We want a round robot vacuum for people in small flats who have never owned one. It's for hard floors with a few short-pile rugs: crumbs, hair, and the fine film of dust that ordinary vacuuming leaves behind. We sell only online, 60,000 a year, so each one travels in a courier's parcel and any fault comes back to us as a return. Boxed, it has to survive an 80 cm drop, and it must still start after three months in a warehouse. Wound-up hair is what buyers in this class complain about most. They should be able to swap whatever wears or clogs without tools, and the battery with a screwdriver.

It must go under furniture with 90 mm of clearance, be no more than 310 mm across the body, and weigh under 1.6 kg. The listing will say 7.4 V, 14 W at most, an hour per charge and 300 ml of dust. We already buy a 15 V adapter with a 5.5 x 2.1 mm plug, so use that. It has to cross 4 mm door strips, stay off the stairs, turn away from furniture without marking it, and stop when someone picks it up. Somebody will lean a hand on it, so allow 100 N on top. The dust container will get dropped on tiles while it's being emptied.

Factory cost has to stay under 17 euros, packed. That's tight, so question every motor and sensor. We have our own tool room, moulding hall and assembly line. Nearby there are firms for sheet metal, die casting, turned parts, fasteners, springs, extrusions, rubber, converted foam and textiles, circuit boards, motors and packs.

---

**What the flat and the parcel ask**

Power and price rule this design. A 7.4 V, 2.2 Ah pack holds 16.3 Wh, so an hour allows 16.3 W on average, and the listing only 14. The robot weighs about 14 N. With a hand leaning on it right over one wheel, that wheel takes nearly all of the 100 N. The parcel adds drops and months of storage, so the pack needs cushioning and a real off switch.

**Five choices that set the layout**

| Question | Taken | Rejected | Why it loses |
|---|---|---|---|
| Pick-up | Suction mouth, two side brushes | Driven roller | Fan 8 W, wheels 3 W and brushes 1.4 W leave 1.6 W of the 14. A roller also winds up hair. |
| Finding the way | Touch, turn, drive on | Ranging turret | A turret 20 high on an 86 body breaks the 90 limit, and it costs more than any drive here. |
| Dust bin | Lifted from a central well | Rear drawer | The mouth would need a long flat duct, where lint settles. |
| Fan | Axis level, behind the bin | Axis upright | Scroll and motor are 57 long. Even a body at the full 90 has only 72 between floor and deck, so the air would have to turn in 15, with no slack left under furniture. |
| Wheel motor | Along the arm, with a worm | Along the axle | A 31 motor beside a 20 gear case needs 51 of width, against 31 inside the present hood. The bin would lose about 20 a side; a 310 body returns only 17. |

Battery and main board sit in front, the bin in the middle, the fan behind it and the wheels beside it.

**Air, from mouth to vents**

The throat is 9 x 50 with rounded corners. An estimated 3.8 l/s passes it at 3.8 l/s / 447 mm² = 8.5 m/s. Air rises through a chimney in the bin, lifts a film flap, and crosses a coarse mat and 236 cm² of pleats at 0.16 m/s. The flap keeps dust in when the fan stops.

The bin's room ahead of the filter is about 58 x 96 x 58, less 16 ml for the chimney: 307 ml.

A rubbing scraper follows the mouth. Behind the axle, a sprung cloth wipes up the fine film. Its plate pulls off for rugs.

**Wheels that drop and grip**

Each arm pivots 46 ahead of its axle and drops 18 degrees, which lowers the wheel by 15. A spring pulls the arm down with less than the weight on the wheel, so in normal driving the arm rests on its upper stop and the ride height stays fixed. At full drop the arm's finger presses a switch, which tells the controller that the robot has been lifted.

The reduction is 28 x 30/10 = 84. At 6,000 rpm the 62 mm tyre runs at 0.23 m/s.

| Axis | Needed | Available |
|---|---|---|
| Wheel | Cloth 0.5 N plus scraper and rolling 0.7 N, shared by two wheels: 0.6 N x 31 mm = 0.019 N m; on a 4 mm strip, briefly about 4 N x 15 mm = 0.06 N m | 1.7 mN m x 84 x 0.42 = 0.060 N m; peak 0.25 |
| Side brush | About 0.2 N at 48 mm = 0.010 N m | 0.75 mN m x 32.4 x 0.8 = 0.019 N m |
| Fan | 600 Pa x 3.8 l/s = 2.3 W of air; at 45 % efficiency, 3.7 mN m | 4 mN m at 13,000 rpm |

The fan's figures are estimates, and its margin is thin, so flow, pressure and motor torque must be measured before release.

At the wheel's peak torque the final gear carries 0.25 N m / 12 mm = 21 N. Over 5 mm of module 0.8, with a form factor of 0.25, that is 21 MPa, a third of acetal's yield of about 65; the rated 0.06 N m gives 5. Leaning puts 100 N on a tyre 9 mm outside the root of the axle's hexagon: 900 N mm / 44 mm³ = 20 MPa. The sharp step there may double that, so the load test must include this spot. The axle runs in two sintered bronze bushes.

**Touching furniture, seeing stairs**

The bumper covers the front half and moves 3 back or 1.5 aside. Two sprung levers return it, and their tails work light barriers, so there are no contacts to wear.

Three infrared sensors look down, one in front and one on each side. The front one is 26 ahead of the trailing caster's contact point, but only 16 just after reversing, which gives 0.07 s at full speed.

**Materials and tools at 60,000 a year**

| Pieces | Material | Process and what it asks |
|---|---|---|
| Chassis, shell, lid, ring, bumper, hoods, fan housing | ABS | Injection moulding; drafted walls mostly 1.6 to 2.4 |
| Bin | PC | Injection moulding; clear and tough; two side slides |
| Gears, levers, caster fork and roller | Acetal | Injection moulding; gears gated off their running faces |
| Wheel and brush gear cases, impeller | PA6 | Injection moulding; the cases bear grease and oil |
| Tyres | TPE | Moulded over the wheel, keyed by six ribs |
| Side brushes | PP, nylon bristles | Hub moulded round the tufts |
| Worm | Brass | Turned in one chucking, pressed on the motor |
| Caster stem | Steel | Cold headed, groove turned, zinc plated |
| Springs | Stainless 304 | Coiled |
| Seals, mat, cloth, flap | Foam, felt, fabric, PET | Die cut |
| Scraper | TPE | Extruded and sawn |

Moulds pay at this volume, so snap hooks, posts and lead hooks are moulded in.

The main bought parts are five brushed motors, the pack, switches, light barriers, the pleated element, bushes, pins, magnets and screws. The charging socket is a 5.5 x 2.1 panel type.

**Leads and their plugs**

The leads of fan and shell run under two hooks on each wheel hood and drop into sockets on the main board. The charger's plug has a 2.5 pitch that no other lead uses, so it can't go into a brush socket. The right brush lead is crossed, so one transistor turns both brushes inward. The shell's leads have a loop to spare, so they can be plugged while the shell stands beside the chassis.

**Building it and opening it again**

Wheel modules, brush gearboxes and the fan are built on the bench. Drop sensors, caster and nozzle go into the chassis first, then the wheel modules, each under its hood, with gearboxes and levers. Fan and board follow, then the shell with eight screws from below. The bumper goes on from the front and its strip from underneath. The lid's hinge is laid in its seats, and the ring snaps over it.

The user lifts out bin and filter, and pulls off side brushes and cloth by hand. Two screws free the battery door. Foam cushions and a pad hold the pack, and the main switch cuts the pack off from everything except charger and pack protection.

**Check against the brief**

| Target | Verdict |
|---|---|
| 310 across | Met: 277 over the port panel, about 300 with the side brush's bristles |
| 90 high | Met: 86 over the button |
| 1.6 kg | Met: 1.4 kg |
| 7.4 V | Met |
| 14 W at most | To be measured: the motors are rated 8 + 3 + 1.4 = 12.4 W together at 7.4 V, but would take 12.4 x 8.4/7.4 = 14.1 W or more from a full pack at 8.4 V. The controller therefore pulses them down to a mean of 7.4 V; whether it and the lamps keep within the 1.6 W then left must be measured |
| One hour | Met at a constant 14 W: 7.4 V x 2.2 Ah / 14 W = 70 minutes. Cells of 1.8 Ah and the same size would cost somewhat less, but last only 57 |
| 300 ml | Met: 307 ahead of the filter. A bin and body 6 lower would hold only 275 |
| Adapter plug | Met |
| Wear parts without tools | Missed in part: filter, side brushes and cloth come off by hand, but the scraper lies behind two screws, and tyres and caster need the robot opened. Nozzle and caster must snap in from below, with hooks still to be worked out that hold at a sill and yet let go by hand; whether tyres may stay a workshop job is for the buyer to say |
| Battery with a screwdriver | Met |
| Crumbs, hair, fine film | To be tested, on short-pile rugs too, and for hair that winds up: the side brushes pull off to clear it, but caster and wheels can't be freed by hand. The caster must first snap in; if hair winds round the wheels too, they must also be made to come off by hand |
| 4 mm strips | To be tested; the mouth's lips clear 5, but the cloth rises only to 2.5 and its pile must squeeze by 1.5; if it won't, the chassis must let the plate rise that much further |
| Stairs, furniture, stop when lifted | Stairs missed in reverse: nothing senses them behind the robot until the two rear sensors are in. The rest is to be tested |
| 100 N on top | To be tested, also over one wheel; the lid bends until it lands on the bin |
| Boxed drop, dropped bin, three months' storage | To be tested; box and padding aren't in the model yet and must be designed first |
| 17 euros | Not costed: parts, assembly and packing must be added up before release; served by no roller, no turret, no wheel encoders, brushed motors and one transistor for both brushes |

Weak spots, of which I accept only the first:
- Without encoders the robot can't hold a planned path.
- Nothing senses touch or stairs behind it. It could back off a stair onto someone, so it needs two more drop sensors, one behind each wheel. Each asks for 27 x 11 of chassis floor, where screw towers and vents lie, and on the right the shell's leads. These must make room, and the main board needs two more sockets. To spare furniture, the controller must reverse only over floor just crossed, or the rear needs a bumper too.
- About 5 N against the fully open lid tips the robot. This stays open: the buyer must say whether it will do, or the lid must lift off instead of swinging.
- Lifting the robot by its lid loads the ring over the hinge. Between hooks 77 apart, 7 N on each end of the hinge would bend the ring up by about 5.5, and the hinge leaves its seats at 4.2. Two more hooks close beside it, 55 apart, keep that to about 1. A jerk may still free the hinge, and the robot could fall on a foot. That needs a test, and the leaflet must warn against lifting by the lid.

To do next; the model that follows has neither the rear sensors nor the snap-in parts yet:
1. Rear sensors and the test of the ring hooks: no release without them.
2. Snap-in nozzle and caster: they hold up release too, and must be costed against the 17 euros together with the sensors, the ring hooks, the 2.2 Ah cells and the taller bin and body.
3. Tyres and the tipping lid: the buyer must answer before release.

design.py (build123d, millimetres) builds the pieces and their assembly, and ends with product, the parts list, where each made piece names the folder of its shop programs. Its other words: bodies: what moves as one, the first standing still; joins: how the copies of a body hold; joints: a tree, each at 0 in the pose drawn; stops: copies that meet at the end of a range; couples: gears, screws, belts and cables; followers: pushed along until they touch; rolls: how it runs on the floor; springs: their two ends; cables: drawn only; order: each copy with the way it comes from, and how far; show: about six seconds of the product at work; along: threaded on before the wire is fixed; limbs: a latch, tab or flap that bends as part of its piece; yearly: how many are made in a year; spec: the ratings, loads, sizes and flows of such a product; drives: what moves each axis; tools: tool points with their payload. Part 1 of 4:

FILE: design.py
"""Round suction-only robot vacuum cleaner, 7.4 V. X is forward, Y left, Z up; the origin lies on the floor under the centre."""

import functools
import math

from build123d import *


# ---- Mouldings and screws
WALL, THIN, RIB = 2, 1.6, 1.2
DRAFT, LEAST_DRAFT, LEAD_IN = 1, 0.6, 0.3
SHUT_OFF = 3  # the lean of edges along which a mould's cavity shuts on its core
SLOPE, SHUT_SLOPE = math.tan(math.radians(DRAFT)), math.tan(math.radians(SHUT_OFF))
COVE, THIN_COVE, RIB_COVE = WALL / 2, THIN / 2, WALL / 4  # inside corners of walls, of thin walls, and at the roots of ribs
THRUST_D, THRUST_HIGH, GATE_R = 4.2, 0.6, 2.9  # cluster gears run against collars, and what their gates leave passes outside these
BIG_PILOT, BIG_CLEAR, BIG_BOSS = 2.3, 3.2, 6  # for 2.9 tapping screws
SMALL_PILOT, SMALL_CLEAR, SMALL_BOSS = 1.75, 2.5, 4.8  # for 2.2 tapping screws
SIDES = (1, -1)  # left, right
PIN_PLAY, RUNNING = 0.15, 0.2  # a moulded bore on steel, and on another moulding
KNURL = 0.08  # a knurl's crests stand 0.2 over its bore; it is drawn smooth, at its mean size

# ---- Outside
BODY_R, HEIGHT = 137.5, 86
SHELL_LOW, SHELL_TOP, SHOULDER_R = 23, 82.5, 6.5
DECK = 81  # face under ring and lid
RING_IN, RING_OUT, RING_TOP = 100.2, 113.3, 82.8
STEP_R = RING_OUT + 0.2
LID_R, LID_TOP, LID_EDGE = 99.6, 84, 0.6
SCOOP_WIDTH, SCOOP_DEPTH = 26, 3.5
ARCH_R, ARCH_RISE, ARCH_TILT = 170, 1.5, 5  # the lid's edge lifts over the scoop
RECESS_R, RECESS_CORNER, RECESS_EDGE = 120.5, 7, 1.8
SHELL_END, FLANK_DRAFT = -0.7, 0.7
LEDGE, SKIRT_R, SKIRT_LOW, SKIRT_NOTCH = 74, 128.6, 39, 131  # behind the bumper
BUMPER_LOW, BUMPER_TOP, BUMPER_SHOULDER, LIP_R, LIP_CORNER = 16, 84.3, 9, 124, 8
BUMPER_END, BUMP, SWAY = 3.6, 3, 1.5  # X of its rear ends, travel backward and to each side
BUTTON_X, BUTTON_D, WINDOW_Y, WINDOW_D = -125.5, 13.6, 24, 3.6
BUTTON_PLAY, BUTTON_TRAVEL = 0.5, 1  # over its lugs, so that no tolerance keeps the switch pressed, and down to its stop
PORT_ANGLE, PORT_Z, PORT_WIDTH, PORT_HIGH, PORT_PROUD = 219, 45, 46, 24, 2
PORT_FLOOR, PORT_IN_WIDTH, PORT_IN_HIGH = 132.5, 39, 17  # recess for switch and socket
ROCKER_Y, JACK_Y = -7.5, 11.5  # along the port

# ---- Chassis
UNDER, FLOOR = 9, 11
DISH_R, FLANGE_R, FLANGE_LOW, FLANGE_TOP = 122, 135.2, 22, 24
RAMP_X, RAMP_R, RAMP_RUN, RAMP_ANGLE = -12, 121, 16, 30  # a cone about this centre bevels the front half, up to the bumper's edge at the nose
HOLLOW_IN, HOLLOW_OUT, HOLLOW_TOP = 12, 24, 13.8  # each brush hub turns in a hollow of the underside
TOWER_TOP, TOWER_D, TOWER_PLAY, TOWER_LEAD = 57, 10, 0.6, 0.8
CASE_SCREWS = [(x, s * y) for x, y in ((-108, 24), (-62, 86), (52, 101), (97, 53)) for s in SIDES]
VENTS = [(x, s * y) for x, y in ((-104, 36), (-101, 42), (-98, 48), (-95, 54), (-92, 60), (-88, 66)) for s in SIDES]
BAY_X0, BAY_X1, BAY_Y, BAY_TOP = 34, 74, 35.4, 32  # two foam cushions take up packs of two 18650 cells to 38.2 x 69
PACK_THICK, PACK_WIDE, PACK_LONG, CUSHION = 18.8, 37.2, 68, 3
PLUG_X, PLUG_Y, PLUG_LONG, PLUG_WIDE, PLUG_HIGH = 53, 46.3, 24, 8.5, 10.5  # the pack's plug and its lead lie beside it, behind the door
PLUG_BAY_Y, DOOR_LAP, DOOR_EAR, DOOR_EAR_TOP = 51.2, 1.4, 8, 12.6
DOOR_SCREWS = [(53, PLUG_BAY_Y + 5.2), (53, -BAY_Y - 5.2)]
LEAD_HOLE, SOUND_HOLES = (40.5, 45), (92, -26)
CLOTH_X, CLOTH_LONG, CLOTH_WIDE, CLOTH_HOOK_X, CLOTH_HOOK_Y, CLOTH_HOOK_WIDE = -58, 56, 128, 14, 56.5, 5
TAPE, CLOTH, CLOTH_FALL = 1.5, 3, 2  # the plate floats: it can fall so far, and rise to the chassis
CLOTH_SPRING_D, CLOTH_SPRING_WIRE, CLOTH_SPRING_LONG = 5, 0.3, 12
CLOTH_PEG_GRIP, CLOTH_PEG_SEAT, CLOTH_PEG_HIGH, CLOTH_PEG_LEAD = 0.3, 0.8, 2.5, 12  # a peg's foot is so much thicker than its spring's bore, and a cone leads onto it
NOZZLE_X0, NOZZLE_X1, NOZZLE_Y, THROAT_Y, NOZZLE_LOW = 11, 20, 40, 25, 5  # 3.8 l/s pass the throat at 8.5 m/s
NOZZLE_SCREWS = [(10, s * 55.5) for s in SIDES]
NOZZLE_FRONT, NOZZLE_RAMP = 32, 5
SCRAPER_X, SCRAPER_Y = 6.5, 43

# ---- Bumper guide and levers
STRIP_SCREW_R, STRIP_SCREW_ANGLES, SHOE_TOP = 132.4, (-76, -56, -13, 13, 56, 76), 27.7
GUIDE_X, GUIDE_Y, GUIDE_D = 12, 128, 4
LEVER_X, LEVER_Y, LEVER_Z, LEVER_HIGH = 112, 25, 25, 4
LEVER_TIP_ANGLE, LEVER_TIP_R, LEVER_TAIL, TAIL_WIDE = 27, 3, 20, 3.4
LEVER_PEG, LEVER_PEG_LONG, LEVER_STOP = 2.9, 4, 14
LEVER_SPRING_Y, LEVER_SPRING_X, LEVER_SPRING_LONG, LEVER_SPRING_D, LEVER_SPRING_WIRE = 42, 103, 11, 5, 0.4

# ---- Lid hinge and catch
HINGE_X, HINGE_Z, NECK_Y, STUB_D, LID_SWING = 107, 78.8, 16, 4.2, 100
NECK_IN, NECK_OUT, STUB_LONG, STUB_R = 9.4, 13, 3.5, STUB_D / 2 - 0.1
EAR_R, LID_LIFT, LID_SHIFT = NECK_OUT - 2, 4.4, 10  # the stop ears; the lid goes in so far above and behind its place
HOOK_ANGLES, HOOK_ARC, HOOK_CATCH, HOOK_PLAY = (-155, -112, -73, -20, -14, 14, 20, 73, 112, 155), 4, 74, 0.2  # those at 14 hold the ring down beside the hinge
MAGNET_X, POCKET_LOW = -87, 75

# ---- Bin and its well
BIN_X0, BIN_X1, BIN_Y, BIN_LOW, BIN_TOP, BIN_RIM = -52, 28, 50, 13, 73, 0.8
WELL_PLAY, WELL_LOW, WELL_MOUTH, WEDGE_Y, WEDGE_TOP = 1.5, 11.2, 1.5, 30, 61
TAB_WIDE, TAB_CATCH, TAB_BARB, TAB_Y = 8, 66, 0.7, BIN_Y + BIN_RIM + 0.1
BIN_X = (BIN_X0 + BIN_X1) / 2
KEY_X, KEY_OUT, KEY_LOW = 14, 3.6, 48  # a rib on the left side only: turned round, the bin stands on the deck
DETENT_X, DETENT_Z, DETENT_WIDE, DETENT_CATCH = BIN_X1 + 0.25, 61, 6, 0.7  # crest of a spring tongue in the well's front wall
TONGUE_ROOT = 7
BAIL_Z, BAIL_HIGH, BAIL_LEG, BAIL_REACH, BAIL_GRIP, BAIL_PIN, BAIL_PIN_LONG = 78.8, 4, 2.4, 22, 8, 2.6, 2.2
BAIL_Y, LUG_LONG, LUG_BORE = 46.1, 3.2, 3  # outside of the bail's legs, and the lid's lugs beside them
CHIMNEY_X0, CHIMNEY_X1, CHIMNEY_Y, CHIMNEY_TOP, FLAP_ROOT = NOZZLE_X0 - 0.5, NOZZLE_X1 + 0.5, THROAT_Y + 0.5, 32, 22
FILTER_X, FILTER_DEEP, FILTER_MAT, FILTER_TAB, FILTER_TAB_Z = -45, 10, 3, 20, 68.8
PLEATS, PLEAT_DEEP, PLEAT_FOLD, PLEAT_WIDE, PLEAT_HIGH = 30, 8.5, 1.5, 91, 55  # 236 cm2, which the air crosses at 0.16 m/s

# ---- Fan
FAN_X, FAN_Z = -56, 43.5  # front face of the scroll, axis
SCROLL_DEEP, SCROLL_R, SCROLL_STEP = 14, 27.5, 2
INLET_D, SEAL_D, IMPELLER_D, EYE_D, BLADES, BLADE_HIGH = 26, 38, 50, 22, 9, 7.5
SCROLL_SCREWS = [(21.5, 21.5), (-25, -24), (22.5, -23.5)]
FAN_EAR_Y, FAN_EAR_Z, FAN_EAR_X, FAN_REST_X = 42, 31.5, FAN_X - 8, FAN_X - 46
FAN_MOTOR_D, FAN_MOTOR_LONG, FAN_SHAFT_D, FAN_SHAFT_OUT = 27.7, 38, 2.3, 12
FAN_PAD, PAD_SQUEEZE = 2, 0.3

# ---- Drive wheels
MODULE, AXLE_MODULE, BACKLASH = 0.5, 0.8, 0.05
WHEEL_D, WHEEL_WIDE, RIM_D, LUGS = 62, 14, 54, 20
AXLE_X, AXLE_Z, CASE_Y, WHEEL_OUT = -20, WHEEL_D / 2, 77, 23
WORM_TEETH, PINION_TEETH, AXLE_TEETH, WORM_D = 28, 10, 30, 6
CLUSTER_U = AXLE_MODULE * (PINION_TEETH + AXLE_TEETH) / 2
MOTOR_V = (MODULE * WORM_TEETH + WORM_D) / 2
MOTOR_U, MOTOR_D, MOTOR_LONG, SHAFT_D = 26, 24.4, 30.8, 2
VENT_BACK, TAG_SPAN, TAG_LONG, MOTOR_LIP = 24, 14, 2.5, 2.5
WORM_U, WORM_LONG, WORM_COLLAR = 11.5, 9, 2
PIVOT_U, PIVOT_V, PIVOT_D = 46, -11, 6
CASE_DEEP, CASE_R, CASE_TAIL, CASE_TOP = 8.2, 15, -17, 16.5
CASE_BOSSES = [(-12.6, 12.1), (19.3, 20.1), (55.2, -10.7)]
BUSH_BORE, BUSH_D, BUSH_LONG = 9, 12, 4  # sintered bush
JOURNAL_D, HEX_AF, STOP_U = BUSH_BORE - PIN_PLAY, 7.5, -12
HEEL_U, HEEL_V, HEEL_D = -12.5, 1, 4  # this peg lands on the chassis floor when the wheel has dropped by 15
FINGER_U, FINGER_WIDE, FINGER_THICK, FINGER_TOP = 51.5, 5, 3.8, 40
SWITCH_Y, SWITCH_HOLES = 93, 9.5  # subminiature snap switch with a long leaf lever
LIFT_LONG, LIFT_BODY, LIFT_THICK, LIFT_BACK = 19.8, 9.5, 6.4, 2.9
LIFT_HINGE, LIFT_LEVER, LIFT_LEAF, LIFT_WIDE = (7.6, 8), 24.5, 0.3, 3
LIFT_FREE, LIFT_PRESS = 14, 12  # degrees; it switches after 7 +- 2, and the finger presses its tip 2.1 further than that
HOOD_ROOF, HOOD_HALF, HOOD_X0, HOOD_X1, ARCH_IN_R = 58, 15.7, -43, 41.5, 33.5
HOOD_SCREWS, HOOD_FOOT = [(-49.5, 72), (48, 86)], 19
WHEEL_SPRING_D, WHEEL_SPRING_WIRE, WHEEL_SPRING_X, WHEEL_SPRING_Z = 6, 0.45, -35.5, 68.6  # it pulls from a post on the hood
POST_LONG, POST_WIDE, POST_BARB = 2.5, 4.8, 2
LANE_Y, LANE_WIDE, LANE_TOP, LANE_HOOKS, LANE_HOOK_WIDE = 67, 7, 66.5, (-22, 4), 5  # leads run under two hooks on each hood
CLIP_X, CLIP_Y, CLIP_Z, CLIP_BORE, CLIP_TAB = -82, -46, 56, 6.4, 9  # a clip gathers the shell's leads

# ---- Side brushes
BRUSH_X, BRUSH_Y, BRUSH_R, BRUSH_ARMS = 84, 74.5, 48, 4
BRUSH_POSE = {1: 66, -1: 12}  # direction of one arm, left and right
TUFT_Z, TUFT_DROOP, TUFT_D, TUFT_ROOT = 12.4, 13.2, 2.6, 5.5
HUB_LOW, HUB_R, ARM_R, ARM_D = 7, 9, 13, 4.4
BOX_ANGLE, BOX_LOW, BOX_TOP, NECK_LOW = 219, 25, 36, 17  # gearbox
MOTOR_TEETH, FIRST_TEETH, SECOND_TEETH = 10, 54, 60
BOX_CLUSTER = MODULE * (MOTOR_TEETH + SECOND_TEETH) / 2
BOX_MOTOR = BOX_CLUSTER + MODULE * (MOTOR_TEETH + FIRST_TEETH) / 2
BOX_EARS = [(15, s * 20.5) for s in SIDES]
BRUSH_MOTOR_LONG, FACE_SCREWS, BRUSH_SHAFT_OUT, BRUSH_HEX, BRUSH_LEDGE = 18.4, 17, 6.7, 5, 9.6

# ---- Caster, sensors and boards
CASTER_X, TRAIL, ROLLER_D, ROLLER_WIDE, CASTER_WELL_R = 94, 5, 16, 10, 15
CASTER_ROOF, SOCKET_TOP, STEM_D = 22, 32, 3
SKID_LOW, SKID_FRONT = 2.5, 11.5  # the fork's cheeks ramp up ahead of the roller
SENSORS = [(115.2, 0, 5.5, 90), (29, 107, 0, 0), (29, -107, 0, 0)]  # x, y, rise, direction; the front one stands over the ramp
SENSOR_LONG, SENSOR_WIDE, SENSOR_TOP, SENSOR_EAR = 18, 8, 21, 13
SENSOR_PANE, SENSOR_EYE, SENSOR_SCREEN = 1.3, 4.1, 1.2
PCB, BOARD_HOLE = 1.6, 2.4
BOARD_X0, BOARD_X1, BOARD_Y, BOARD_Z = 38, 104, 40, 41
BOARD_SCREWS = [(46, 0), (80.5, 36), (80.5, -36), (100, 12)]
SOCKETS = {"battery": (44.5, 13, 90), "fan": (44.5, 27, 90), "charger": (46.5, -9.5, 90), "switch": (44.5, -18.5, 90), "button": (46.5, -30, 90), "front drop": (99.5, -2, 90),
           "left wheel": (57, 35.5, 0), "left brush": (68, 35.5, 0), "left drop": (92, 35.5, 0),
           "right wheel": (57, -35.5, 0), "right brush": (68, -35.5, 0), "right drop": (92, -35.5, 0)}  # on the main board: x, y, direction
BUTTON_BOARD, SENSOR_BOARD = (-130.5, -113, 28), (-SENSOR_LONG / 2, SENSOR_EAR + 3.5, SENSOR_WIDE / 2)  # x from, x to, half width
TACT_BODY, TACT_HIGH, TACT_TRAVEL, PLUNGER_D = 3.5, 9, 1.5, 3.5
BUTTON_SOCKET, SENSOR_SOCKET = (-117, 0), -2.5
BUTTON_BOARD_Z, BUTTON_SCREWS = 69.4, [(-123, s * 15) for s in SIDES]


# ---------------------------------------------------------------- Sketches that many pieces use
def polar(r, angle, centre=(0, 0)):
    return centre[0] + r * math.cos(math.radians(angle)), centre[1] + r * math.sin(math.radians(angle))


def turned(point, angle, origin=(0, 0)):
    """A point of a frame that stands at origin, turned by angle."""
    return polar(math.hypot(*point), math.degrees(math.atan2(point[1], point[0])) + angle, origin)


def rect(z, x0, x1, y0, y1, r=0):
    with BuildSketch(Plane.XY.offset(z)) as sketch:
        with Locations(((x0 + x1) / 2, (y0 + y1) / 2)):
            RectangleRounded(abs(x1 - x0), abs(y1 - y0), r) if r else Rectangle(abs(x1 - x0), abs(y1 - y0))
    return sketch.sketch


def rects(z, long, wide, places, r=0):
    with BuildSketch(Plane.XY.offset(z)) as sketch:
        with Locations(*places):
            RectangleRounded(long, wide, r) if r else Rectangle(long, wide)
    return sketch.sketch


def discs(z, d, places=((0, 0),)):
    with BuildSketch(Plane.XY.offset(z)) as sketch:
        with Locations(*places):
            Circle(d / 2)
    return sketch.sketch


def hexagon(z, across_flats):
    with BuildSketch(Plane.XY.offset(z)) as sketch:
        RegularPolygon(across_flats / 2, 6, major_radius=False)
    return sketch.sketch


def outline(corners, plane=Plane.XZ):
    """A closed outline through corners (u, v), or (u, v, radius) where one is rounded."""
    with BuildSketch(plane) as sketch:
        with BuildLine():
            Polyline([c[:2] for c in corners], close=True)
        make_face()
        for u, v, r in (c for c in corners if len(c) == 3):
            fillet(sketch.vertices().sort_by_distance((u, v, 0))[0], r)
    return Sketch([face if face.normal_at().dot(plane.z_dir) > 0 else -face for face in sketch.sketch.faces()])


def teeth(z, count, shift=0.0, backlash=BACKLASH, module=MODULE):
    """Involute teeth of 20 degrees; one tooth points along X."""
    pitch_r, pressure = module * count / 2, math.radians(20)
    base_r, tip_r, root_r = pitch_r * math.cos(pressure), pitch_r + module * (1 + shift), pitch_r - module * (1.25 - shift)
    thick = module * (math.pi / 2 + 2 * shift * math.tan(pressure)) - backlash

    def half(r):
        roll = math.acos(min(base_r / r, 1))
        return math.degrees(thick / (2 * pitch_r) + math.tan(pressure) - pressure - math.tan(roll) + roll)

    foot_r = max(base_r, root_r)
    radii = (foot_r, (foot_r + tip_r) / 2, tip_r)
    with BuildLine() as tooth:
        for s in SIDES:
            ThreePointArc([polar(r, s * half(r)) for r in radii])
            if foot_r > root_r:
                Line(polar(root_r, s * half(foot_r)), polar(foot_r, s * half(foot_r)))
        Line(polar(tip_r, -half(tip_r)), polar(tip_r, half(tip_r)))
        Line(polar(root_r, half(foot_r)), polar(root_r, 360 / count - half(foot_r)))
    face = Face(Wire([edge.rotate(Axis.Z, 360 * k / count) for k in range(count) for edge in tooth.edges()]))
    return Pos(0, 0, z) * (face if face.normal_at().Z > 0 else -face)


def level_edges(shape, z):
    return [edge for edge in shape.edges() if all(abs((edge @ t).Z - z) < 0.001 for t in (0, 0.5, 1))]


def drafted(sketch, amount, taper=DRAFT, mode=Mode.ADD, root=0, end=0):
    """Extrudes a level sketch up or down into the part that is being built; it narrows by taper as it goes.
    root: the radius by which it runs into the face that it starts from. end: the radius of its far edge."""
    solids = []
    for face in sketch.faces():
        near, z = face.outer_wire(), face.center().Z
        far = near.offset_2d(-abs(amount) * math.tan(math.radians(taper)), kind=Kind.INTERSECTION)
        solid = Solid.make_loft([near, far.translate((0, 0, amount))], ruled=True)
        if end:
            solid = solid.fillet(end, level_edges(solid, z + amount))
        if root:
            ground = Solid.extrude(Face(near.offset_2d(2 * root, kind=Kind.INTERSECTION)), (0, 0, -amount))
            solid += ground
            solid = solid.fillet(root, [edge for edge in level_edges(solid, z) if near.distance_to(edge @ 0.5) < root]) - ground
        solids.append(solid)
    return add(solids, mode=mode)


def blade(thick, root, tip, taper):
    """A wall along X between two heights, so thick across Y at its root; it thins by taper toward its tip."""
    half = thick / 2 - abs(tip - root) * math.tan(math.radians(taper))
    with BuildPart() as part:
        extrude(outline([(-thick / 2, root), (thick / 2, root), (half, tip), (-half, tip)], Plane.YZ), BODY_R, both=True)
    return part.part


def rib(corners, thick, way=1):
    """An upright outline (x, z), so thick across Y at its root; it thins by the shut-off's lean upward, or downward (way -1)."""
    heights = sorted((c[1] for c in corners), reverse=way < 0)
    with BuildPart() as part:
        extrude(outline(corners), thick, both=True)
        add(blade(thick, heights[0], heights[-1], SHUT_OFF), mode=Mode.INTERSECT)
    return part.part


def cored(d, places, z, deep, lead=LEAD_IN, taper=LEAST_DRAFT):
    """Moulded holes, d across at their mouth, with a lead-in; seats that grip or run have no taper."""
    r, way = d / 2, math.copysign(1, deep)
    mouth = [(r + lead, z), (r, z + way * lead)] if lead else [(r, z)]
    hole = Solid.revolve(outline([(0, z), *mouth, (r - abs(deep) * math.tan(math.radians(taper)), z + deep), (0, z + deep)]).face(), 360, Axis.Z)
    add([Pos(*p) * hole for p in places], mode=Mode.SUBTRACT)


def leaning(r, z0, z):
    """Radius at height z of a flank that has radius r at z0."""
    return r - (z - z0) * math.tan(math.radians(FLANK_DRAFT))


# ---------------------------------------------------------------- Top shell, ring, lid, bumper
STRIP_SCREWS = [polar(STRIP_SCREW_R, a) for a in STRIP_SCREW_ANGLES]
WINDOWS = [(BUTTON_X, s * WINDOW_Y) for s in SIDES]
PORT = Plane(origin=(0, 0, PORT_Z), x_dir=(*polar(1, PORT_ANGLE + 90), 0), z_dir=(*polar(1, PORT_ANGLE), 0))
LEG = 180 + LID_SWING + math.degrees(math.asin((HINGE_Z + STUB_R - DECK + WALL) / EAR_R))  # with the lid open, its ears lie against the ceiling
EAR = polar(EAR_R, LEG, (HINGE_X, HINGE_Z))
WELL = (BIN_X0 - WELL_PLAY - 0.2, BIN_X1 + WELL_PLAY, BIN_Y + WELL_PLAY)
CLIP_SCREW, CLIP_SEAT = (CLIP_X - CLIP_TAB, CLIP_Y), CLIP_Z + CLIP_BORE / 2 + 1


def recess(inset):
    """What the bumper takes from the front of the shell."""
    with BuildSketch(Plane.XY.offset(SHELL_TOP)) as sketch:
        with Locations((SHELL_END - inset, 0)):
            Rectangle(160, 320, align=(Align.MIN, Align.CENTER))
        Circle(RECESS_R - inset, mode=Mode.SUBTRACT)
        fillet(sketch.vertices().filter_by(lambda v: v.X < 1 and abs(v.Y) < RECESS_R), RECESS_CORNER + inset)
    return sketch.sketch


def shell_form(inset):
    """The shell's outer form (inset 0) or the room inside it: round at the rear, recessed for the bumper in front."""
    low, ledge, deck, top, r, skirt = (size - inset for size in (SHELL_LOW, LEDGE, DECK, SHELL_TOP, BODY_R, SKIRT_R))
    on_top = lambda p: abs(p.Z - top) < 0.01 and math.hypot(p.X, p.Y) > RECESS_R - inset - 1 and p.X > SHELL_END - inset - 1
    on_end = lambda p: abs(p.X - SHELL_END + inset) < 1 and abs(p.Y) > r - 4 and p.Z > low + 1
    with BuildPart() as form:
        revolve(outline([(0, low), (0, deck), (STEP_R + inset, deck), (STEP_R + inset, top),
                         (leaning(r, SHELL_LOW, top), top, SHOULDER_R - inset), (leaning(r, SHELL_LOW, low), low)]), Axis.Z)
        drafted(recess(inset), low - SHELL_TOP, taper=FLANK_DRAFT, mode=Mode.SUBTRACT)
        fillet([e for e in form.edges() if on_top(e.center()) or on_end(e.center())], COVE if inset else RECESS_EDGE)
        # The skirt behind the bumper, and the corner in which its ledge meets the recess
        revolve(outline([(0, low), (0, ledge), (leaning(skirt, SHELL_TOP, ledge), ledge, COVE + WALL - inset), (leaning(skirt, SHELL_TOP, low), low)], Plane.XZ.rotated((0, 0, 180))), Axis.Z)
        fillet([e for e in form.edges(Select.NEW) if e.center().Z > low + 1], COVE + inset)
    return form.part


def well_sketch(z, grow):
    """The bin well at height z, grown by so much; it narrows downward."""
    grow -= (DECK - z) * SLOPE
    return rect(z, WELL[0] - grow, WELL[1] + grow, -WELL[2] - grow, WELL[2] + grow, 7.5 + grow)


def well_notches():
    """The way for the fan's seal through the well's rear wall, and the slot round the tongue in its front wall. Both widen downward."""
    low, seal_top, ceiling = WELL_LOW - 1, FAN_Z + SEAL_D / 2 + 1, DECK - WALL
    with BuildPart() as notches:
        drafted(rect(seal_top, WELL[0] - 3, WELL[0] + 0.5, -SEAL_D / 2 - 2, SEAL_D / 2 + 2), low - seal_top, taper=-SHUT_OFF)
        drafted(rect(ceiling, WELL[1] - 0.5, WELL[1] + 4, -TONGUE_ROOT / 2 - THIN, TONGUE_ROOT / 2 + THIN), low - ceiling, taper=-SHUT_OFF)
    return notches.part


def wedge(y):
    """A rib in the well's front wall, with a ramp at its top: it pushes the bin back onto the fan's seal."""
    sections = []
    for z, back in ((WELL_LOW, 0.1), (WEDGE_TOP, 0.1), (WEDGE_TOP + 8, WELL_PLAY + 0.1)):
        x = BIN_X1 - (BIN_TOP - z) * SLOPE + back
        sections.append(outline([(x, y - 0.4), (x + 1.5, y - 1.6), (x + 1.5, y + 1.6), (x, y + 0.4)], Plane.XY.offset(z)))
    loft(sections, ruled=True)


def pocket_sketch(z, grow):
    """The pocket under the finger scoop; it reaches forward to the lid's magnet."""
    with BuildSketch(Plane.XY.offset(z)) as sketch:
        with Locations((MAGNET_X + 7 + grow, 0)):
            RectangleRounded(60, 30 + 2 * grow, 4 + grow, align=(Align.MAX, Align.CENTER))
        Circle(RING_OUT - 0.3 + grow, mode=Mode.INTERSECT)
    return sketch.sketch


@functools.cache
def make_top_shell():
    ceiling = DECK - WALL
    with BuildPart() as shell:
        add(shell_form(0))
        add(shell_form(WALL), mode=Mode.SUBTRACT)
        drafted(rect(SHELL_LOW, -8, 150, -SKIRT_NOTCH, SKIRT_NOTCH), SKIRT_LOW - SHELL_LOW, taper=SHUT_OFF, mode=Mode.SUBTRACT)
        extrude(discs(SHELL_LOW, 2 * FLANGE_R + 0.3), FLANGE_TOP + 0.1 - SHELL_LOW, mode=Mode.SUBTRACT)
        # Bin well with room for the bin's tabs and key, and the pocket under the scoop
        drafted(well_sketch(ceiling, WALL), WELL_LOW - ceiling, root=COVE)
        drafted(rects(ceiling, TAB_WIDE + 8 + 2 * WALL, 2 * (BIN_Y + 4 + WALL), [(BIN_X, 0)], 3), TAB_CATCH - 4 - WALL - ceiling, root=COVE)
        drafted(rect(ceiling, KEY_X - 2.5 - WALL, KEY_X + 2.5 + WALL, 0, BIN_Y + KEY_OUT + 1 + WALL, 3), KEY_LOW - 1 - WALL - ceiling, root=COVE)
        drafted(pocket_sketch(ceiling, 1.9), POCKET_LOW - WALL - ceiling, root=RIB_COVE, end=COVE + WALL)
        # Bosses for the case screws, the cable clip and the button board, catches for the ring, seats for the hinge
        drafted(discs(SHELL_TOP - WALL, BIG_BOSS + 0.82, CASE_SCREWS), TOWER_TOP + 0.5 - SHELL_TOP + WALL)
        fillet([e for e in level_edges(shell, ceiling) if e.geom_type == GeomType.CIRCLE and any(math.dist(p, tuple(e.arc_center)[:2]) < 1 for p in CASE_SCREWS)], RIB_COVE)
        drafted(discs(TOWER_TOP + 0.5, BIG_BOSS, CASE_SCREWS), -0.5, taper=45)
        drafted(discs(ceiling, BIG_BOSS + 0.4, [CLIP_SCREW]), CLIP_SEAT - ceiling, root=RIB_COVE)
        drafted(discs(SHELL_TOP - WALL, SMALL_BOSS + 0.2, BUTTON_SCREWS + WINDOWS), BUTTON_BOARD_Z + PCB + 5 - SHELL_TOP + WALL, root=RIB_COVE)
        drafted(discs(BUTTON_BOARD_Z + PCB + 5, SMALL_BOSS, BUTTON_SCREWS), -5)
        for angle in HOOK_ANGLES:
            revolve(Rot(0, 0, angle - HOOK_ARC / 2) * outline([(STEP_R, ceiling), (STEP_R + 1.7, ceiling), (STEP_R + 1.6, HOOK_CATCH), (STEP_R + 0.1, HOOK_CATCH)]), Axis.Z, HOOK_ARC)
        drafted(rects(ceiling, 8, 5.8, [(HINGE_X, s * (NECK_Y + 3.2)) for s in SIDES], 1), -3.9)
        drafted(rects(SHELL_TOP - WALL, 41.5, 1.6, [(HINGE_X - 10, s * (NECK_Y + 5)) for s in SIDES]), -7)
        drafted(well_sketch(DECK, 0), WELL_LOW - 1 - DECK, mode=Mode.SUBTRACT, root=WELL_MOUTH)
        drafted(rects(DECK, TAB_WIDE + 8, 2 * (BIN_Y + 4), [(BIN_X, 0)], 1), TAB_CATCH - 4 - DECK, mode=Mode.SUBTRACT)
        drafted(rect(DECK, KEY_X - 2.5, KEY_X + 2.5, 0, BIN_Y + KEY_OUT + 1, 1), KEY_LOW - 1 - DECK, mode=Mode.SUBTRACT)
        # A tongue hangs in the front wall's slot; the bin's lug clicks under its crest
        face = WELL[1] - (DECK - DETENT_Z) * SLOPE
        tip = DETENT_Z - face + DETENT_X
        tongue = [(face, tip), (DETENT_X, DETENT_Z), (face + 0.05, DETENT_Z + 2.5), (WELL[1] - 0.02, ceiling), (WELL[1] + WALL - 0.05, ceiling), (face + WALL - 0.05, tip)]
        add(well_notches(), mode=Mode.SUBTRACT)
        add(rib(tongue, TONGUE_ROOT, way=-1))
        for s in SIDES:
            wedge(s * WEDGE_Y)
        drafted(pocket_sketch(DECK, 0), POCKET_LOW - DECK, mode=Mode.SUBTRACT, end=COVE)
        drafted(discs(POCKET_LOW, 9, [(MAGNET_X, 0)]), 2.6)
        extrude(discs(POCKET_LOW + 0.6, 6.1, [(MAGNET_X, 0)]), 3, mode=Mode.SUBTRACT)
        cored(BIG_PILOT, CASE_SCREWS, TOWER_TOP, ceiling - TOWER_TOP)
        cored(BIG_PILOT, [CLIP_SCREW], CLIP_SEAT, ceiling - CLIP_SEAT)
        cored(SMALL_PILOT, BUTTON_SCREWS, BUTTON_BOARD_Z + PCB, 9)
        for angle in HOOK_ANGLES:
            revolve(Rot(0, 0, angle - HOOK_ARC / 2 - 0.2) * outline([(STEP_R - 2.4, ceiling), (STEP_R, ceiling), (STEP_R, DECK), (STEP_R - 2.4, DECK)]), Axis.Z, HOOK_ARC + 0.4, mode=Mode.SUBTRACT)
        extrude(rect(DECK, HINGE_X - NECK_OUT - LID_SHIFT - 0.5, HINGE_X + 4.5, -NECK_Y - 0.4, NECK_Y + 0.4), -8, mode=Mode.SUBTRACT)
        extrude(rects(DECK, STUB_D + 0.4, 2 * (NECK_Y + STUB_LONG + 0.3), [(EAR[0] - LID_SHIFT, 0)]), -8, mode=Mode.SUBTRACT)
        seat = [(HINGE_X - 2.3, DECK), (HINGE_X - 2.2, HINGE_Z - 2.15, 2.1), (HINGE_X + 2.2, HINGE_Z - 2.15, 2.1), (HINGE_X + 2.3, DECK)]
        extrude(outline(seat), NECK_Y + STUB_LONG + 0.3, both=True, mode=Mode.SUBTRACT)
        # Button, lamp windows and the port
        extrude(discs(SHELL_TOP, BUTTON_D + 0.4, [(BUTTON_X, 0)]), -3, mode=Mode.SUBTRACT)
        extrude(discs(SHELL_TOP, WINDOW_D + 0.1, WINDOWS), -1.5, mode=Mode.SUBTRACT)
        extrude(discs(SHELL_TOP, 2.8, WINDOWS), -8, mode=Mode.SUBTRACT)
        extrude(PORT * rects(BODY_R - 6, PORT_IN_WIDTH + 2 * THIN + 0.2, PORT_IN_HIGH + 2 * THIN + 0.2, [(0, 0)], 2), 8, mode=Mode.SUBTRACT)
    return shell.part


def scoop(grow):
    """The finger scoop: a trough across the rear of the ring."""
    r = (SCOOP_WIDTH ** 2 / 4 + SCOOP_DEPTH ** 2) / (2 * SCOOP_DEPTH)
    with BuildPart() as trough:
        with BuildSketch(Plane.YZ.offset(-RING_OUT - 1)):
            with Locations((0, RING_TOP - SCOOP_DEPTH + r)):
                Circle(r + grow)
        extrude(amount=20)
    return trough.part


def ring_hooks(section):
    """A section (r, z) at each of the ring's hooks and as wide as these, which taper toward their tips."""
    with BuildPart() as hook:
        revolve(Rot(0, 0, -HOOK_ARC) * outline(section), Axis.Z, 2 * HOOK_ARC)
        add(blade(RING_OUT * math.radians(HOOK_ARC), DECK, HOOK_CATCH - 3, SHUT_OFF), mode=Mode.INTERSECT)
    return [Rot(0, 0, angle) * hook.part for angle in HOOK_ANGLES]


@functools.cache
def make_ring():
    with BuildPart() as belly:
        revolve(outline([(RING_IN, POCKET_LOW), (RING_IN, DECK), (RING_OUT - 0.5, DECK), (RING_OUT - 0.5, POCKET_LOW)]), Axis.Z)
        add(scoop(THIN), mode=Mode.INTERSECT)
    with BuildPart() as ring:
        revolve(outline([(RING_IN, DECK), (RING_IN, RING_TOP, 0.5), (RING_OUT, RING_TOP, 0.5), (RING_OUT, DECK)]), Axis.Z)
        add(belly.part)
        add(scoop(0), mode=Mode.SUBTRACT)
        hook = [(RING_OUT - 1.3, DECK), (RING_OUT, DECK), (RING_OUT + 0.08, HOOK_CATCH - HOOK_PLAY), (RING_OUT + 0.85, HOOK_CATCH - HOOK_PLAY), (RING_OUT, HOOK_CATCH - 2.3), (RING_OUT - 1, HOOK_CATCH - 2.3)]
        add(ring_hooks(hook))  # snap hooks
    return ring.part


def arch(drop):
    """The tilted cylinder that lifts the lid's edge, lowered by drop."""
    with BuildPart() as hump:
        with BuildSketch(Plane(origin=(-LID_R - 1, 0, LID_TOP + ARCH_RISE - drop), x_dir=(0, 1, 0), z_dir=(1, 0, -math.tan(math.radians(ARCH_TILT))))):
            with Locations((0, -ARCH_R)):
                Circle(ARCH_R)
            Rectangle(90, 12, mode=Mode.INTERSECT)
        extrude(amount=26)
    return hump.part


@functools.cache
def make_lid():
    under = LID_TOP - WALL
    with BuildPart() as hump:
        add(arch(0))
        drafted(discs(under, 2 * LID_R), 6, mode=Mode.INTERSECT)
    with BuildPart() as hollow:
        add(arch(WALL))
        extrude(discs(under, 2 * LID_R + 8), 6, mode=Mode.INTERSECT)
    with BuildPart() as neck:  # swan neck of the hinge
        with BuildSketch(Plane.XZ):
            with Locations((HINGE_X, HINGE_Z)):
                Circle(NECK_OUT)
                Circle(NECK_IN, mode=Mode.SUBTRACT)
            Polygon((HINGE_X, HINGE_Z), polar(20, LEG, (HINGE_X, HINGE_Z)), (HINGE_X - 20, HINGE_Z - 20), (HINGE_X - 20, under + 0.5), (HINGE_X - 8, under + 0.5), align=None, mode=Mode.INTERSECT)
            with Locations(Location(polar(EAR_R / 2, LEG, (HINGE_X, HINGE_Z)), LEG)):
                SlotCenterToCenter(EAR_R, STUB_D)
        extrude(amount=NECK_Y, both=True)
        with BuildSketch(Plane.XZ):
            with Locations((HINGE_X, HINGE_Z), EAR):
                Circle(STUB_R)
        extrude(amount=NECK_Y + STUB_LONG, both=True)
    with BuildPart() as lid:
        drafted(discs(under, 2 * LID_R), WALL)
        add(hump.part)
        fillet([e for e in lid.edges() if e.center().Z > LID_TOP - 0.01 and math.hypot(e.center().X, e.center().Y) > LID_R - 0.2], LID_EDGE)
        add(hollow.part, mode=Mode.SUBTRACT)
        add(neck.part)
        drafted(rect(under, 60, HINGE_X - NECK_OUT + 1.2, -24, 24, 6), -0.8, taper=20)  # a pad stiffens the neck's root
        revolve(outline([(92, DECK), (92, under), (92 + RIB, under), (92 + RIB, DECK)], Plane.XZ.rotated((0, 0, 18))), Axis.Z, 136)  # resting ribs
        revolve(outline([(92, DECK), (92, under), (92 + RIB, under), (92 + RIB, DECK)], Plane.XZ.rotated((0, 0, 206))), Axis.Z, 136)
        drafted(discs(under + 0.8, 8.6, [(MAGNET_X, 0)]), -2.8)
        extrude(discs(under, 6.1, [(MAGNET_X, 0)]), -2, mode=Mode.SUBTRACT)
    return lid.part


def bumper_inside(z):
    return leaning(BODY_R - WALL, BUMPER_LOW, z)


@functools.cache
def make_bumper():
    under, boss_low = BUMPER_TOP - 2.4, FLANGE_LOW - 0.2
    with BuildPart() as bosses:  # they take the strip's screws, and their shoes slide on the chassis flange
        for angle in STRIP_SCREW_ANGLES:
            drafted(Rot(0, 0, angle) * rect(SHOE_TOP, 129.5, bumper_inside(FLANGE_TOP) + 0.5, -9, 9, 1), FLANGE_TOP + 0.2 - SHOE_TOP)
            for s in SIDES:  # relieved along the wall, so that the outside doesn't sink
                extrude(Rot(0, 0, angle) * rect(FLANGE_TOP, STRIP_SCREW_R + 1, BODY_R, s * 2.6, s * 10), 2.3, mode=Mode.SUBTRACT)
            extrude(Rot(0, 0, angle) * rect(boss_low, STRIP_SCREW_R + 1, bumper_inside(FLANGE_TOP) + 0.5, -1.6, 1.6), 2.4)
        extrude(discs(boss_low, SMALL_BOSS, STRIP_SCREWS), 2.4)
    with BuildPart() as bumper:
        revolve(outline([(BODY_R, BUMPER_LOW), (leaning(BODY_R, BUMPER_LOW, BUMPER_TOP), BUMPER_TOP, BUMPER_SHOULDER), (LIP_R, BUMPER_TOP, 1.4), (LIP_R, under),
                         (bumper_inside(under), under - 0.5, BUMPER_SHOULDER - WALL - 0.5), (BODY_R - WALL, BUMPER_LOW)], Plane.YZ), Axis.Z, -180)
        split(bisect_by=Plane.YZ.offset(BUMPER_END))
        for s in SIDES:  # round corners of the lip
            with BuildSketch(Plane.XY.offset(BUMPER_TOP)):
                with Locations((BUMPER_END, s * (LIP_R - 0.3))):
                    Rectangle(2 * LIP_CORNER, 2 * LIP_CORNER)
                with Locations((BUMPER_END + LIP_CORNER, s * (LIP_R - 0.3 + LIP_CORNER))):
                    Circle(LIP_CORNER, mode=Mode.SUBTRACT)
            extrude(amount=-5, mode=Mode.SUBTRACT)
        add(bosses.part)
        extrude(discs(boss_low, SMALL_PILOT, STRIP_SCREWS), 5, mode=Mode.SUBTRACT)
    return bumper.part


@functools.cache
def make_button():
    """It rests on the switch's plunger, and its lugs keep it in the shell. Its skirt lands on the board, over a post of the chassis, before the switch bottoms."""
    flange, socket, r, foot = SHELL_TOP - WALL - BUTTON_PLAY, (PLUNGER_D + RUNNING) / 2, BUTTON_D / 2, BUTTON_BOARD_Z + PCB + BUTTON_TRAVEL
    with BuildPart() as button:
        revolve(outline([(0, HEIGHT), (r - 0.1, HEIGHT - 0.5, 1.4), (r, flange), (r, flange - RIB), (r - 0.1, foot), (r - 1.3, foot),
                         (r - 1.5, HEIGHT - WALL), (3, HEIGHT - WALL), (2.85, flange - 3), (socket + LEAD_IN, flange - 3), (socket, flange - 3 + LEAD_IN),
                         (socket, BUTTON_BOARD_Z + PCB + TACT_HIGH), (1, BUTTON_BOARD_Z + PCB + TACT_HIGH), (0.9, HEIGHT - WALL), (0, HEIGHT - WALL)]), Axis.Z)
        extrude(rects(flange - RIB, 5, 2.6, [(0, s * (r + 0.2)) for s in SIDES], 0.5), RIB)  # lugs under the shell
    return button.part


@functools.cache
def make_lamp_window():
    with BuildPart() as window:
        extrude(discs(SHELL_TOP - 1.5, WINDOW_D), 1.1)
        drafted(discs(SHELL_TOP - 1.5, 2.75), -7.5, taper=LEAST_DRAFT)  # light pipe
    return window.part


@functools.cache
def make_port_panel():
    """Recessed panel for the main switch and the charging socket; its flange is cemented to the flank, and Z points out."""
    face = leaning(BODY_R, SHELL_LOW, PORT_Z)
    wide, high = PORT_IN_WIDTH + 2 * THIN, PORT_IN_HIGH + 2 * THIN
    with BuildPart() as flange:
        revolve(outline([(leaning(face, 0, -15), -15), (leaning(face, 0, 15), 15), (face + PORT_PROUD, 15), (face + PORT_PROUD, -15)], Plane.XY), Axis.Y)
        extrude(rects(PORT_FLOOR, PORT_WIDTH, PORT_HIGH, [(0, 0)], 1.5), 10, mode=Mode.INTERSECT)
    with BuildPart() as panel:
        add(flange.part)
        drafted(rects(face + 0.3, wide, high, [(0, 0)], 2), PORT_FLOOR - THIN - face - 0.3)
        drafted(rects(face + 3, PORT_IN_WIDTH, PORT_IN_HIGH, [(0, 0)], 0.6), PORT_FLOOR - face - 3, mode=Mode.SUBTRACT)
        extrude(rects(PORT_FLOOR, 19.2, 12.9, [(ROCKER_Y, 0)]), -THIN, mode=Mode.SUBTRACT)  # cut-out of a KCD1 rocker switch
        extrude(discs(PORT_FLOOR, 8.2, [(JACK_Y, 0)]), -THIN, mode=Mode.SUBTRACT)  # M8 panel socket, 5.5 x 2.1
    return panel.part


# ---------------------------------------------------------------- Side brush
@functools.cache
def make_tuft():
    """Nylon bristles along X: round in the brush's arm, then fanning out. They are heat-set to hang 2 lower, and are drawn as they lie on the floor."""
    long = BRUSH_R / math.cos(math.radians(TUFT_DROOP))
    with BuildPart() as tuft:
        with BuildSketch(Plane.YZ.offset(TUFT_ROOT)):
            Circle(TUFT_D / 2)
        extrude(amount=ARM_R + 5 - TUFT_ROOT)
        for k in range(-3, 4):
            root, tip = Vector(ARM_R + 4, 0.22 * k, 0.3 * (-1) ** k), Vector(long - 0.1 * k * k, 1.35 * k, 0.5 * (-1) ** k)
            with BuildSketch(Plane(origin=root, z_dir=tip - root)):
                Circle(0.55)
            extrude(amount=(tip - root).length)
    return tuft.part


def tuft_place(k):
    """In the hub: its X slopes down and out along arm k."""
    return Location((0, 0, TUFT_Z), (0, 0, 360 * k / BRUSH_ARMS)) * Rot(0, TUFT_DROOP, 0)


def tuft_height(r):
    return TUFT_Z - r * math.tan(math.radians(TUFT_DROOP))


@functools.cache
def make_brush_hub():
    """It turns in a hollow of the chassis."""
    top, rim = NECK_LOW - 1.2, tuft_height(HUB_R)
    with BuildPart() as hub:
        revolve(outline([(0, HUB_LOW), (4.8, HUB_LOW), (HUB_R - 0.1, rim - 1), (HUB_R, rim), (HUB_R - 0.1, rim + 0.6), (4.4, rim + 0.6), (4.3, top), (0, top)]), Axis.Z)
        for k in range(BRUSH_ARMS):
            extrude(tuft_place(k) * (Plane.YZ * discs(3, ARM_D)), ARM_R)
        drafted(discs(HUB_LOW - 1, 2 * ARM_R), top, taper=LEAST_DRAFT, mode=Mode.INTERSECT)
        for k in range(BRUSH_ARMS):
            extrude(tuft_place(k) * (Plane.YZ * discs(TUFT_ROOT, TUFT_D)), ARM_R, mode=Mode.SUBTRACT)
        extrude(hexagon(top, BRUSH_HEX + PIN_PLAY), BRUSH_LEDGE - top, mode=Mode.SUBTRACT)
        drafted(discs(top, BRUSH_HEX + 1.6), -0.8, taper=45, mode=Mode.SUBTRACT)
        extrude(discs(BRUSH_LEDGE, BRUSH_HEX + 1.6), -3, mode=Mode.SUBTRACT)  # the shaft's barbs snap under this ledge
    return hub.part


# ---------------------------------------------------------------- Chassis and what is screwed under it
def both_sides(places):
    return [(x, s * y) for x, y in places for s in SIDES]


def box_place(side):
    """Where a brush gearbox stands: its origin is the brush axis, its X points to the motor."""
    return Location((BRUSH_X, side * BRUSH_Y, 0), (0, 0, side * BOX_ANGLE))


def sensor_place(x, y, rise, angle):
    return Location((x, y, rise), (0, 0, angle))


BRUSH_AXES = both_sides([(BRUSH_X, BRUSH_Y)])
BOX_SCREWS = [turned(ear, s * BOX_ANGLE, (BRUSH_X, s * BRUSH_Y)) for s in SIDES for ear in BOX_EARS]
SENSOR_SCREWS = [polar(SENSOR_EAR, angle, (x, y)) for x, y, _, angle in SENSORS]
LEVER_POSTS = both_sides([(LEVER_X, LEVER_Y)])
FAN_POSTS = both_sides([(FAN_EAR_X, FAN_EAR_Y)])
CLOTH_HOOKS = both_sides([(CLOTH_X + s * CLOTH_HOOK_X, CLOTH_HOOK_Y) for s in SIDES])
CLOTH_SPRINGS = both_sides([(CLOTH_X, CLOTH_HOOK_Y)])
CLOTH_PLATE_LOW, CLOTH_PLATE_TOP = CLOTH + TAPE, CLOTH + TAPE + WALL
PIVOT_X, PIVOT_Z = AXLE_X + PIVOT_U, AXLE_Z + PIVOT_V
RAMP_END, RAMP_RISE = RAMP_R + RAMP_RUN, RAMP_RUN * math.tan(math.radians(RAMP_ANGLE))
SPRING_Z = LEVER_Z + LEVER_HIGH / 2
FAN_SEAT, FAN_REST = FAN_EAR_Z - FAN_PAD + PAD_SQUEEZE, FAN_Z - FAN_MOTOR_D / 2 - FAN_PAD + PAD_SQUEEZE
FAN_EAR_TOP, PLUG_ROOF = FAN_EAR_Z + 2.25, FLOOR + PLUG_HIGH + 0.3


def posts(d, places, top, foot=FLOOR, root=RIB_COVE):
    """Drafted posts that stand on the chassis floor, d across at their top."""
    drafted(discs(foot, d + 2 * (top - foot) * SLOPE, places), top - foot, root=root)

def about_ramp(corners, mode=Mode.ADD):
    revolve(Pos(RAMP_X, 0) * Rot(0, 0, 180) * outline(corners), Axis((RAMP_X, 0, 0), (0, 0, 1)), mode=mode)


def brush_hollows(lift, mode=Mode.ADD):
    low, top = UNDER + lift, HOLLOW_TOP + lift
    for x, y in BRUSH_AXES:
        revolve(Pos(x, y) * outline([(0, low - 1), (HOLLOW_OUT, low - 1), (HOLLOW_OUT, low), (HOLLOW_IN, top), (0, top)]), Axis((x, y, 0), (0, 0, 1)), mode=mode)


def underside(lift):
    """What the ramp and the brush hollows take from the chassis, raised by lift."""
    low = UNDER + lift
    with BuildPart() as room:
        about_ramp([(RAMP_R, low - 1), (RAMP_R, low), (RAMP_END, low + RAMP_RISE), (RAMP_END, low - 1)])
        brush_hollows(lift)
    return room.part


def door_sketch(z, grow):
    """The recess for the battery door, grown by so much."""
    lap = DOOR_LAP + grow
    return rect(z, BAY_X0 - lap, BAY_X1 + lap, -BAY_Y - lap, PLUG_BAY_Y + lap, 2 + lap)


def door_ears(z, grow):
    """Round the door's screws, whose heads lie sunk in it."""
    with BuildSketch(Plane.XY.offset(z)) as sketch:
        with Locations(*DOOR_SCREWS):
            RectangleRounded(DOOR_EAR + 2 * grow, DOOR_EAR + 2 * grow, 2 + grow)
    return sketch.sketch


def battery_bay(grow):
    """The room for the pack and, lower beside it, for its plug; grown by so much."""
    x0, x1, r = BAY_X0 - grow, BAY_X1 + grow, 1.5 + grow
    with BuildPart() as bay:
        drafted(rect(FLOOR, x0, x1, -BAY_Y - grow, BAY_Y + grow, r), BAY_TOP + grow - FLOOR, end=COVE + grow)
        drafted(rect(FLOOR, x0, x1, 0, PLUG_BAY_Y + grow, r), PLUG_ROOF + grow - FLOOR, end=COVE + grow)
    return bay.part
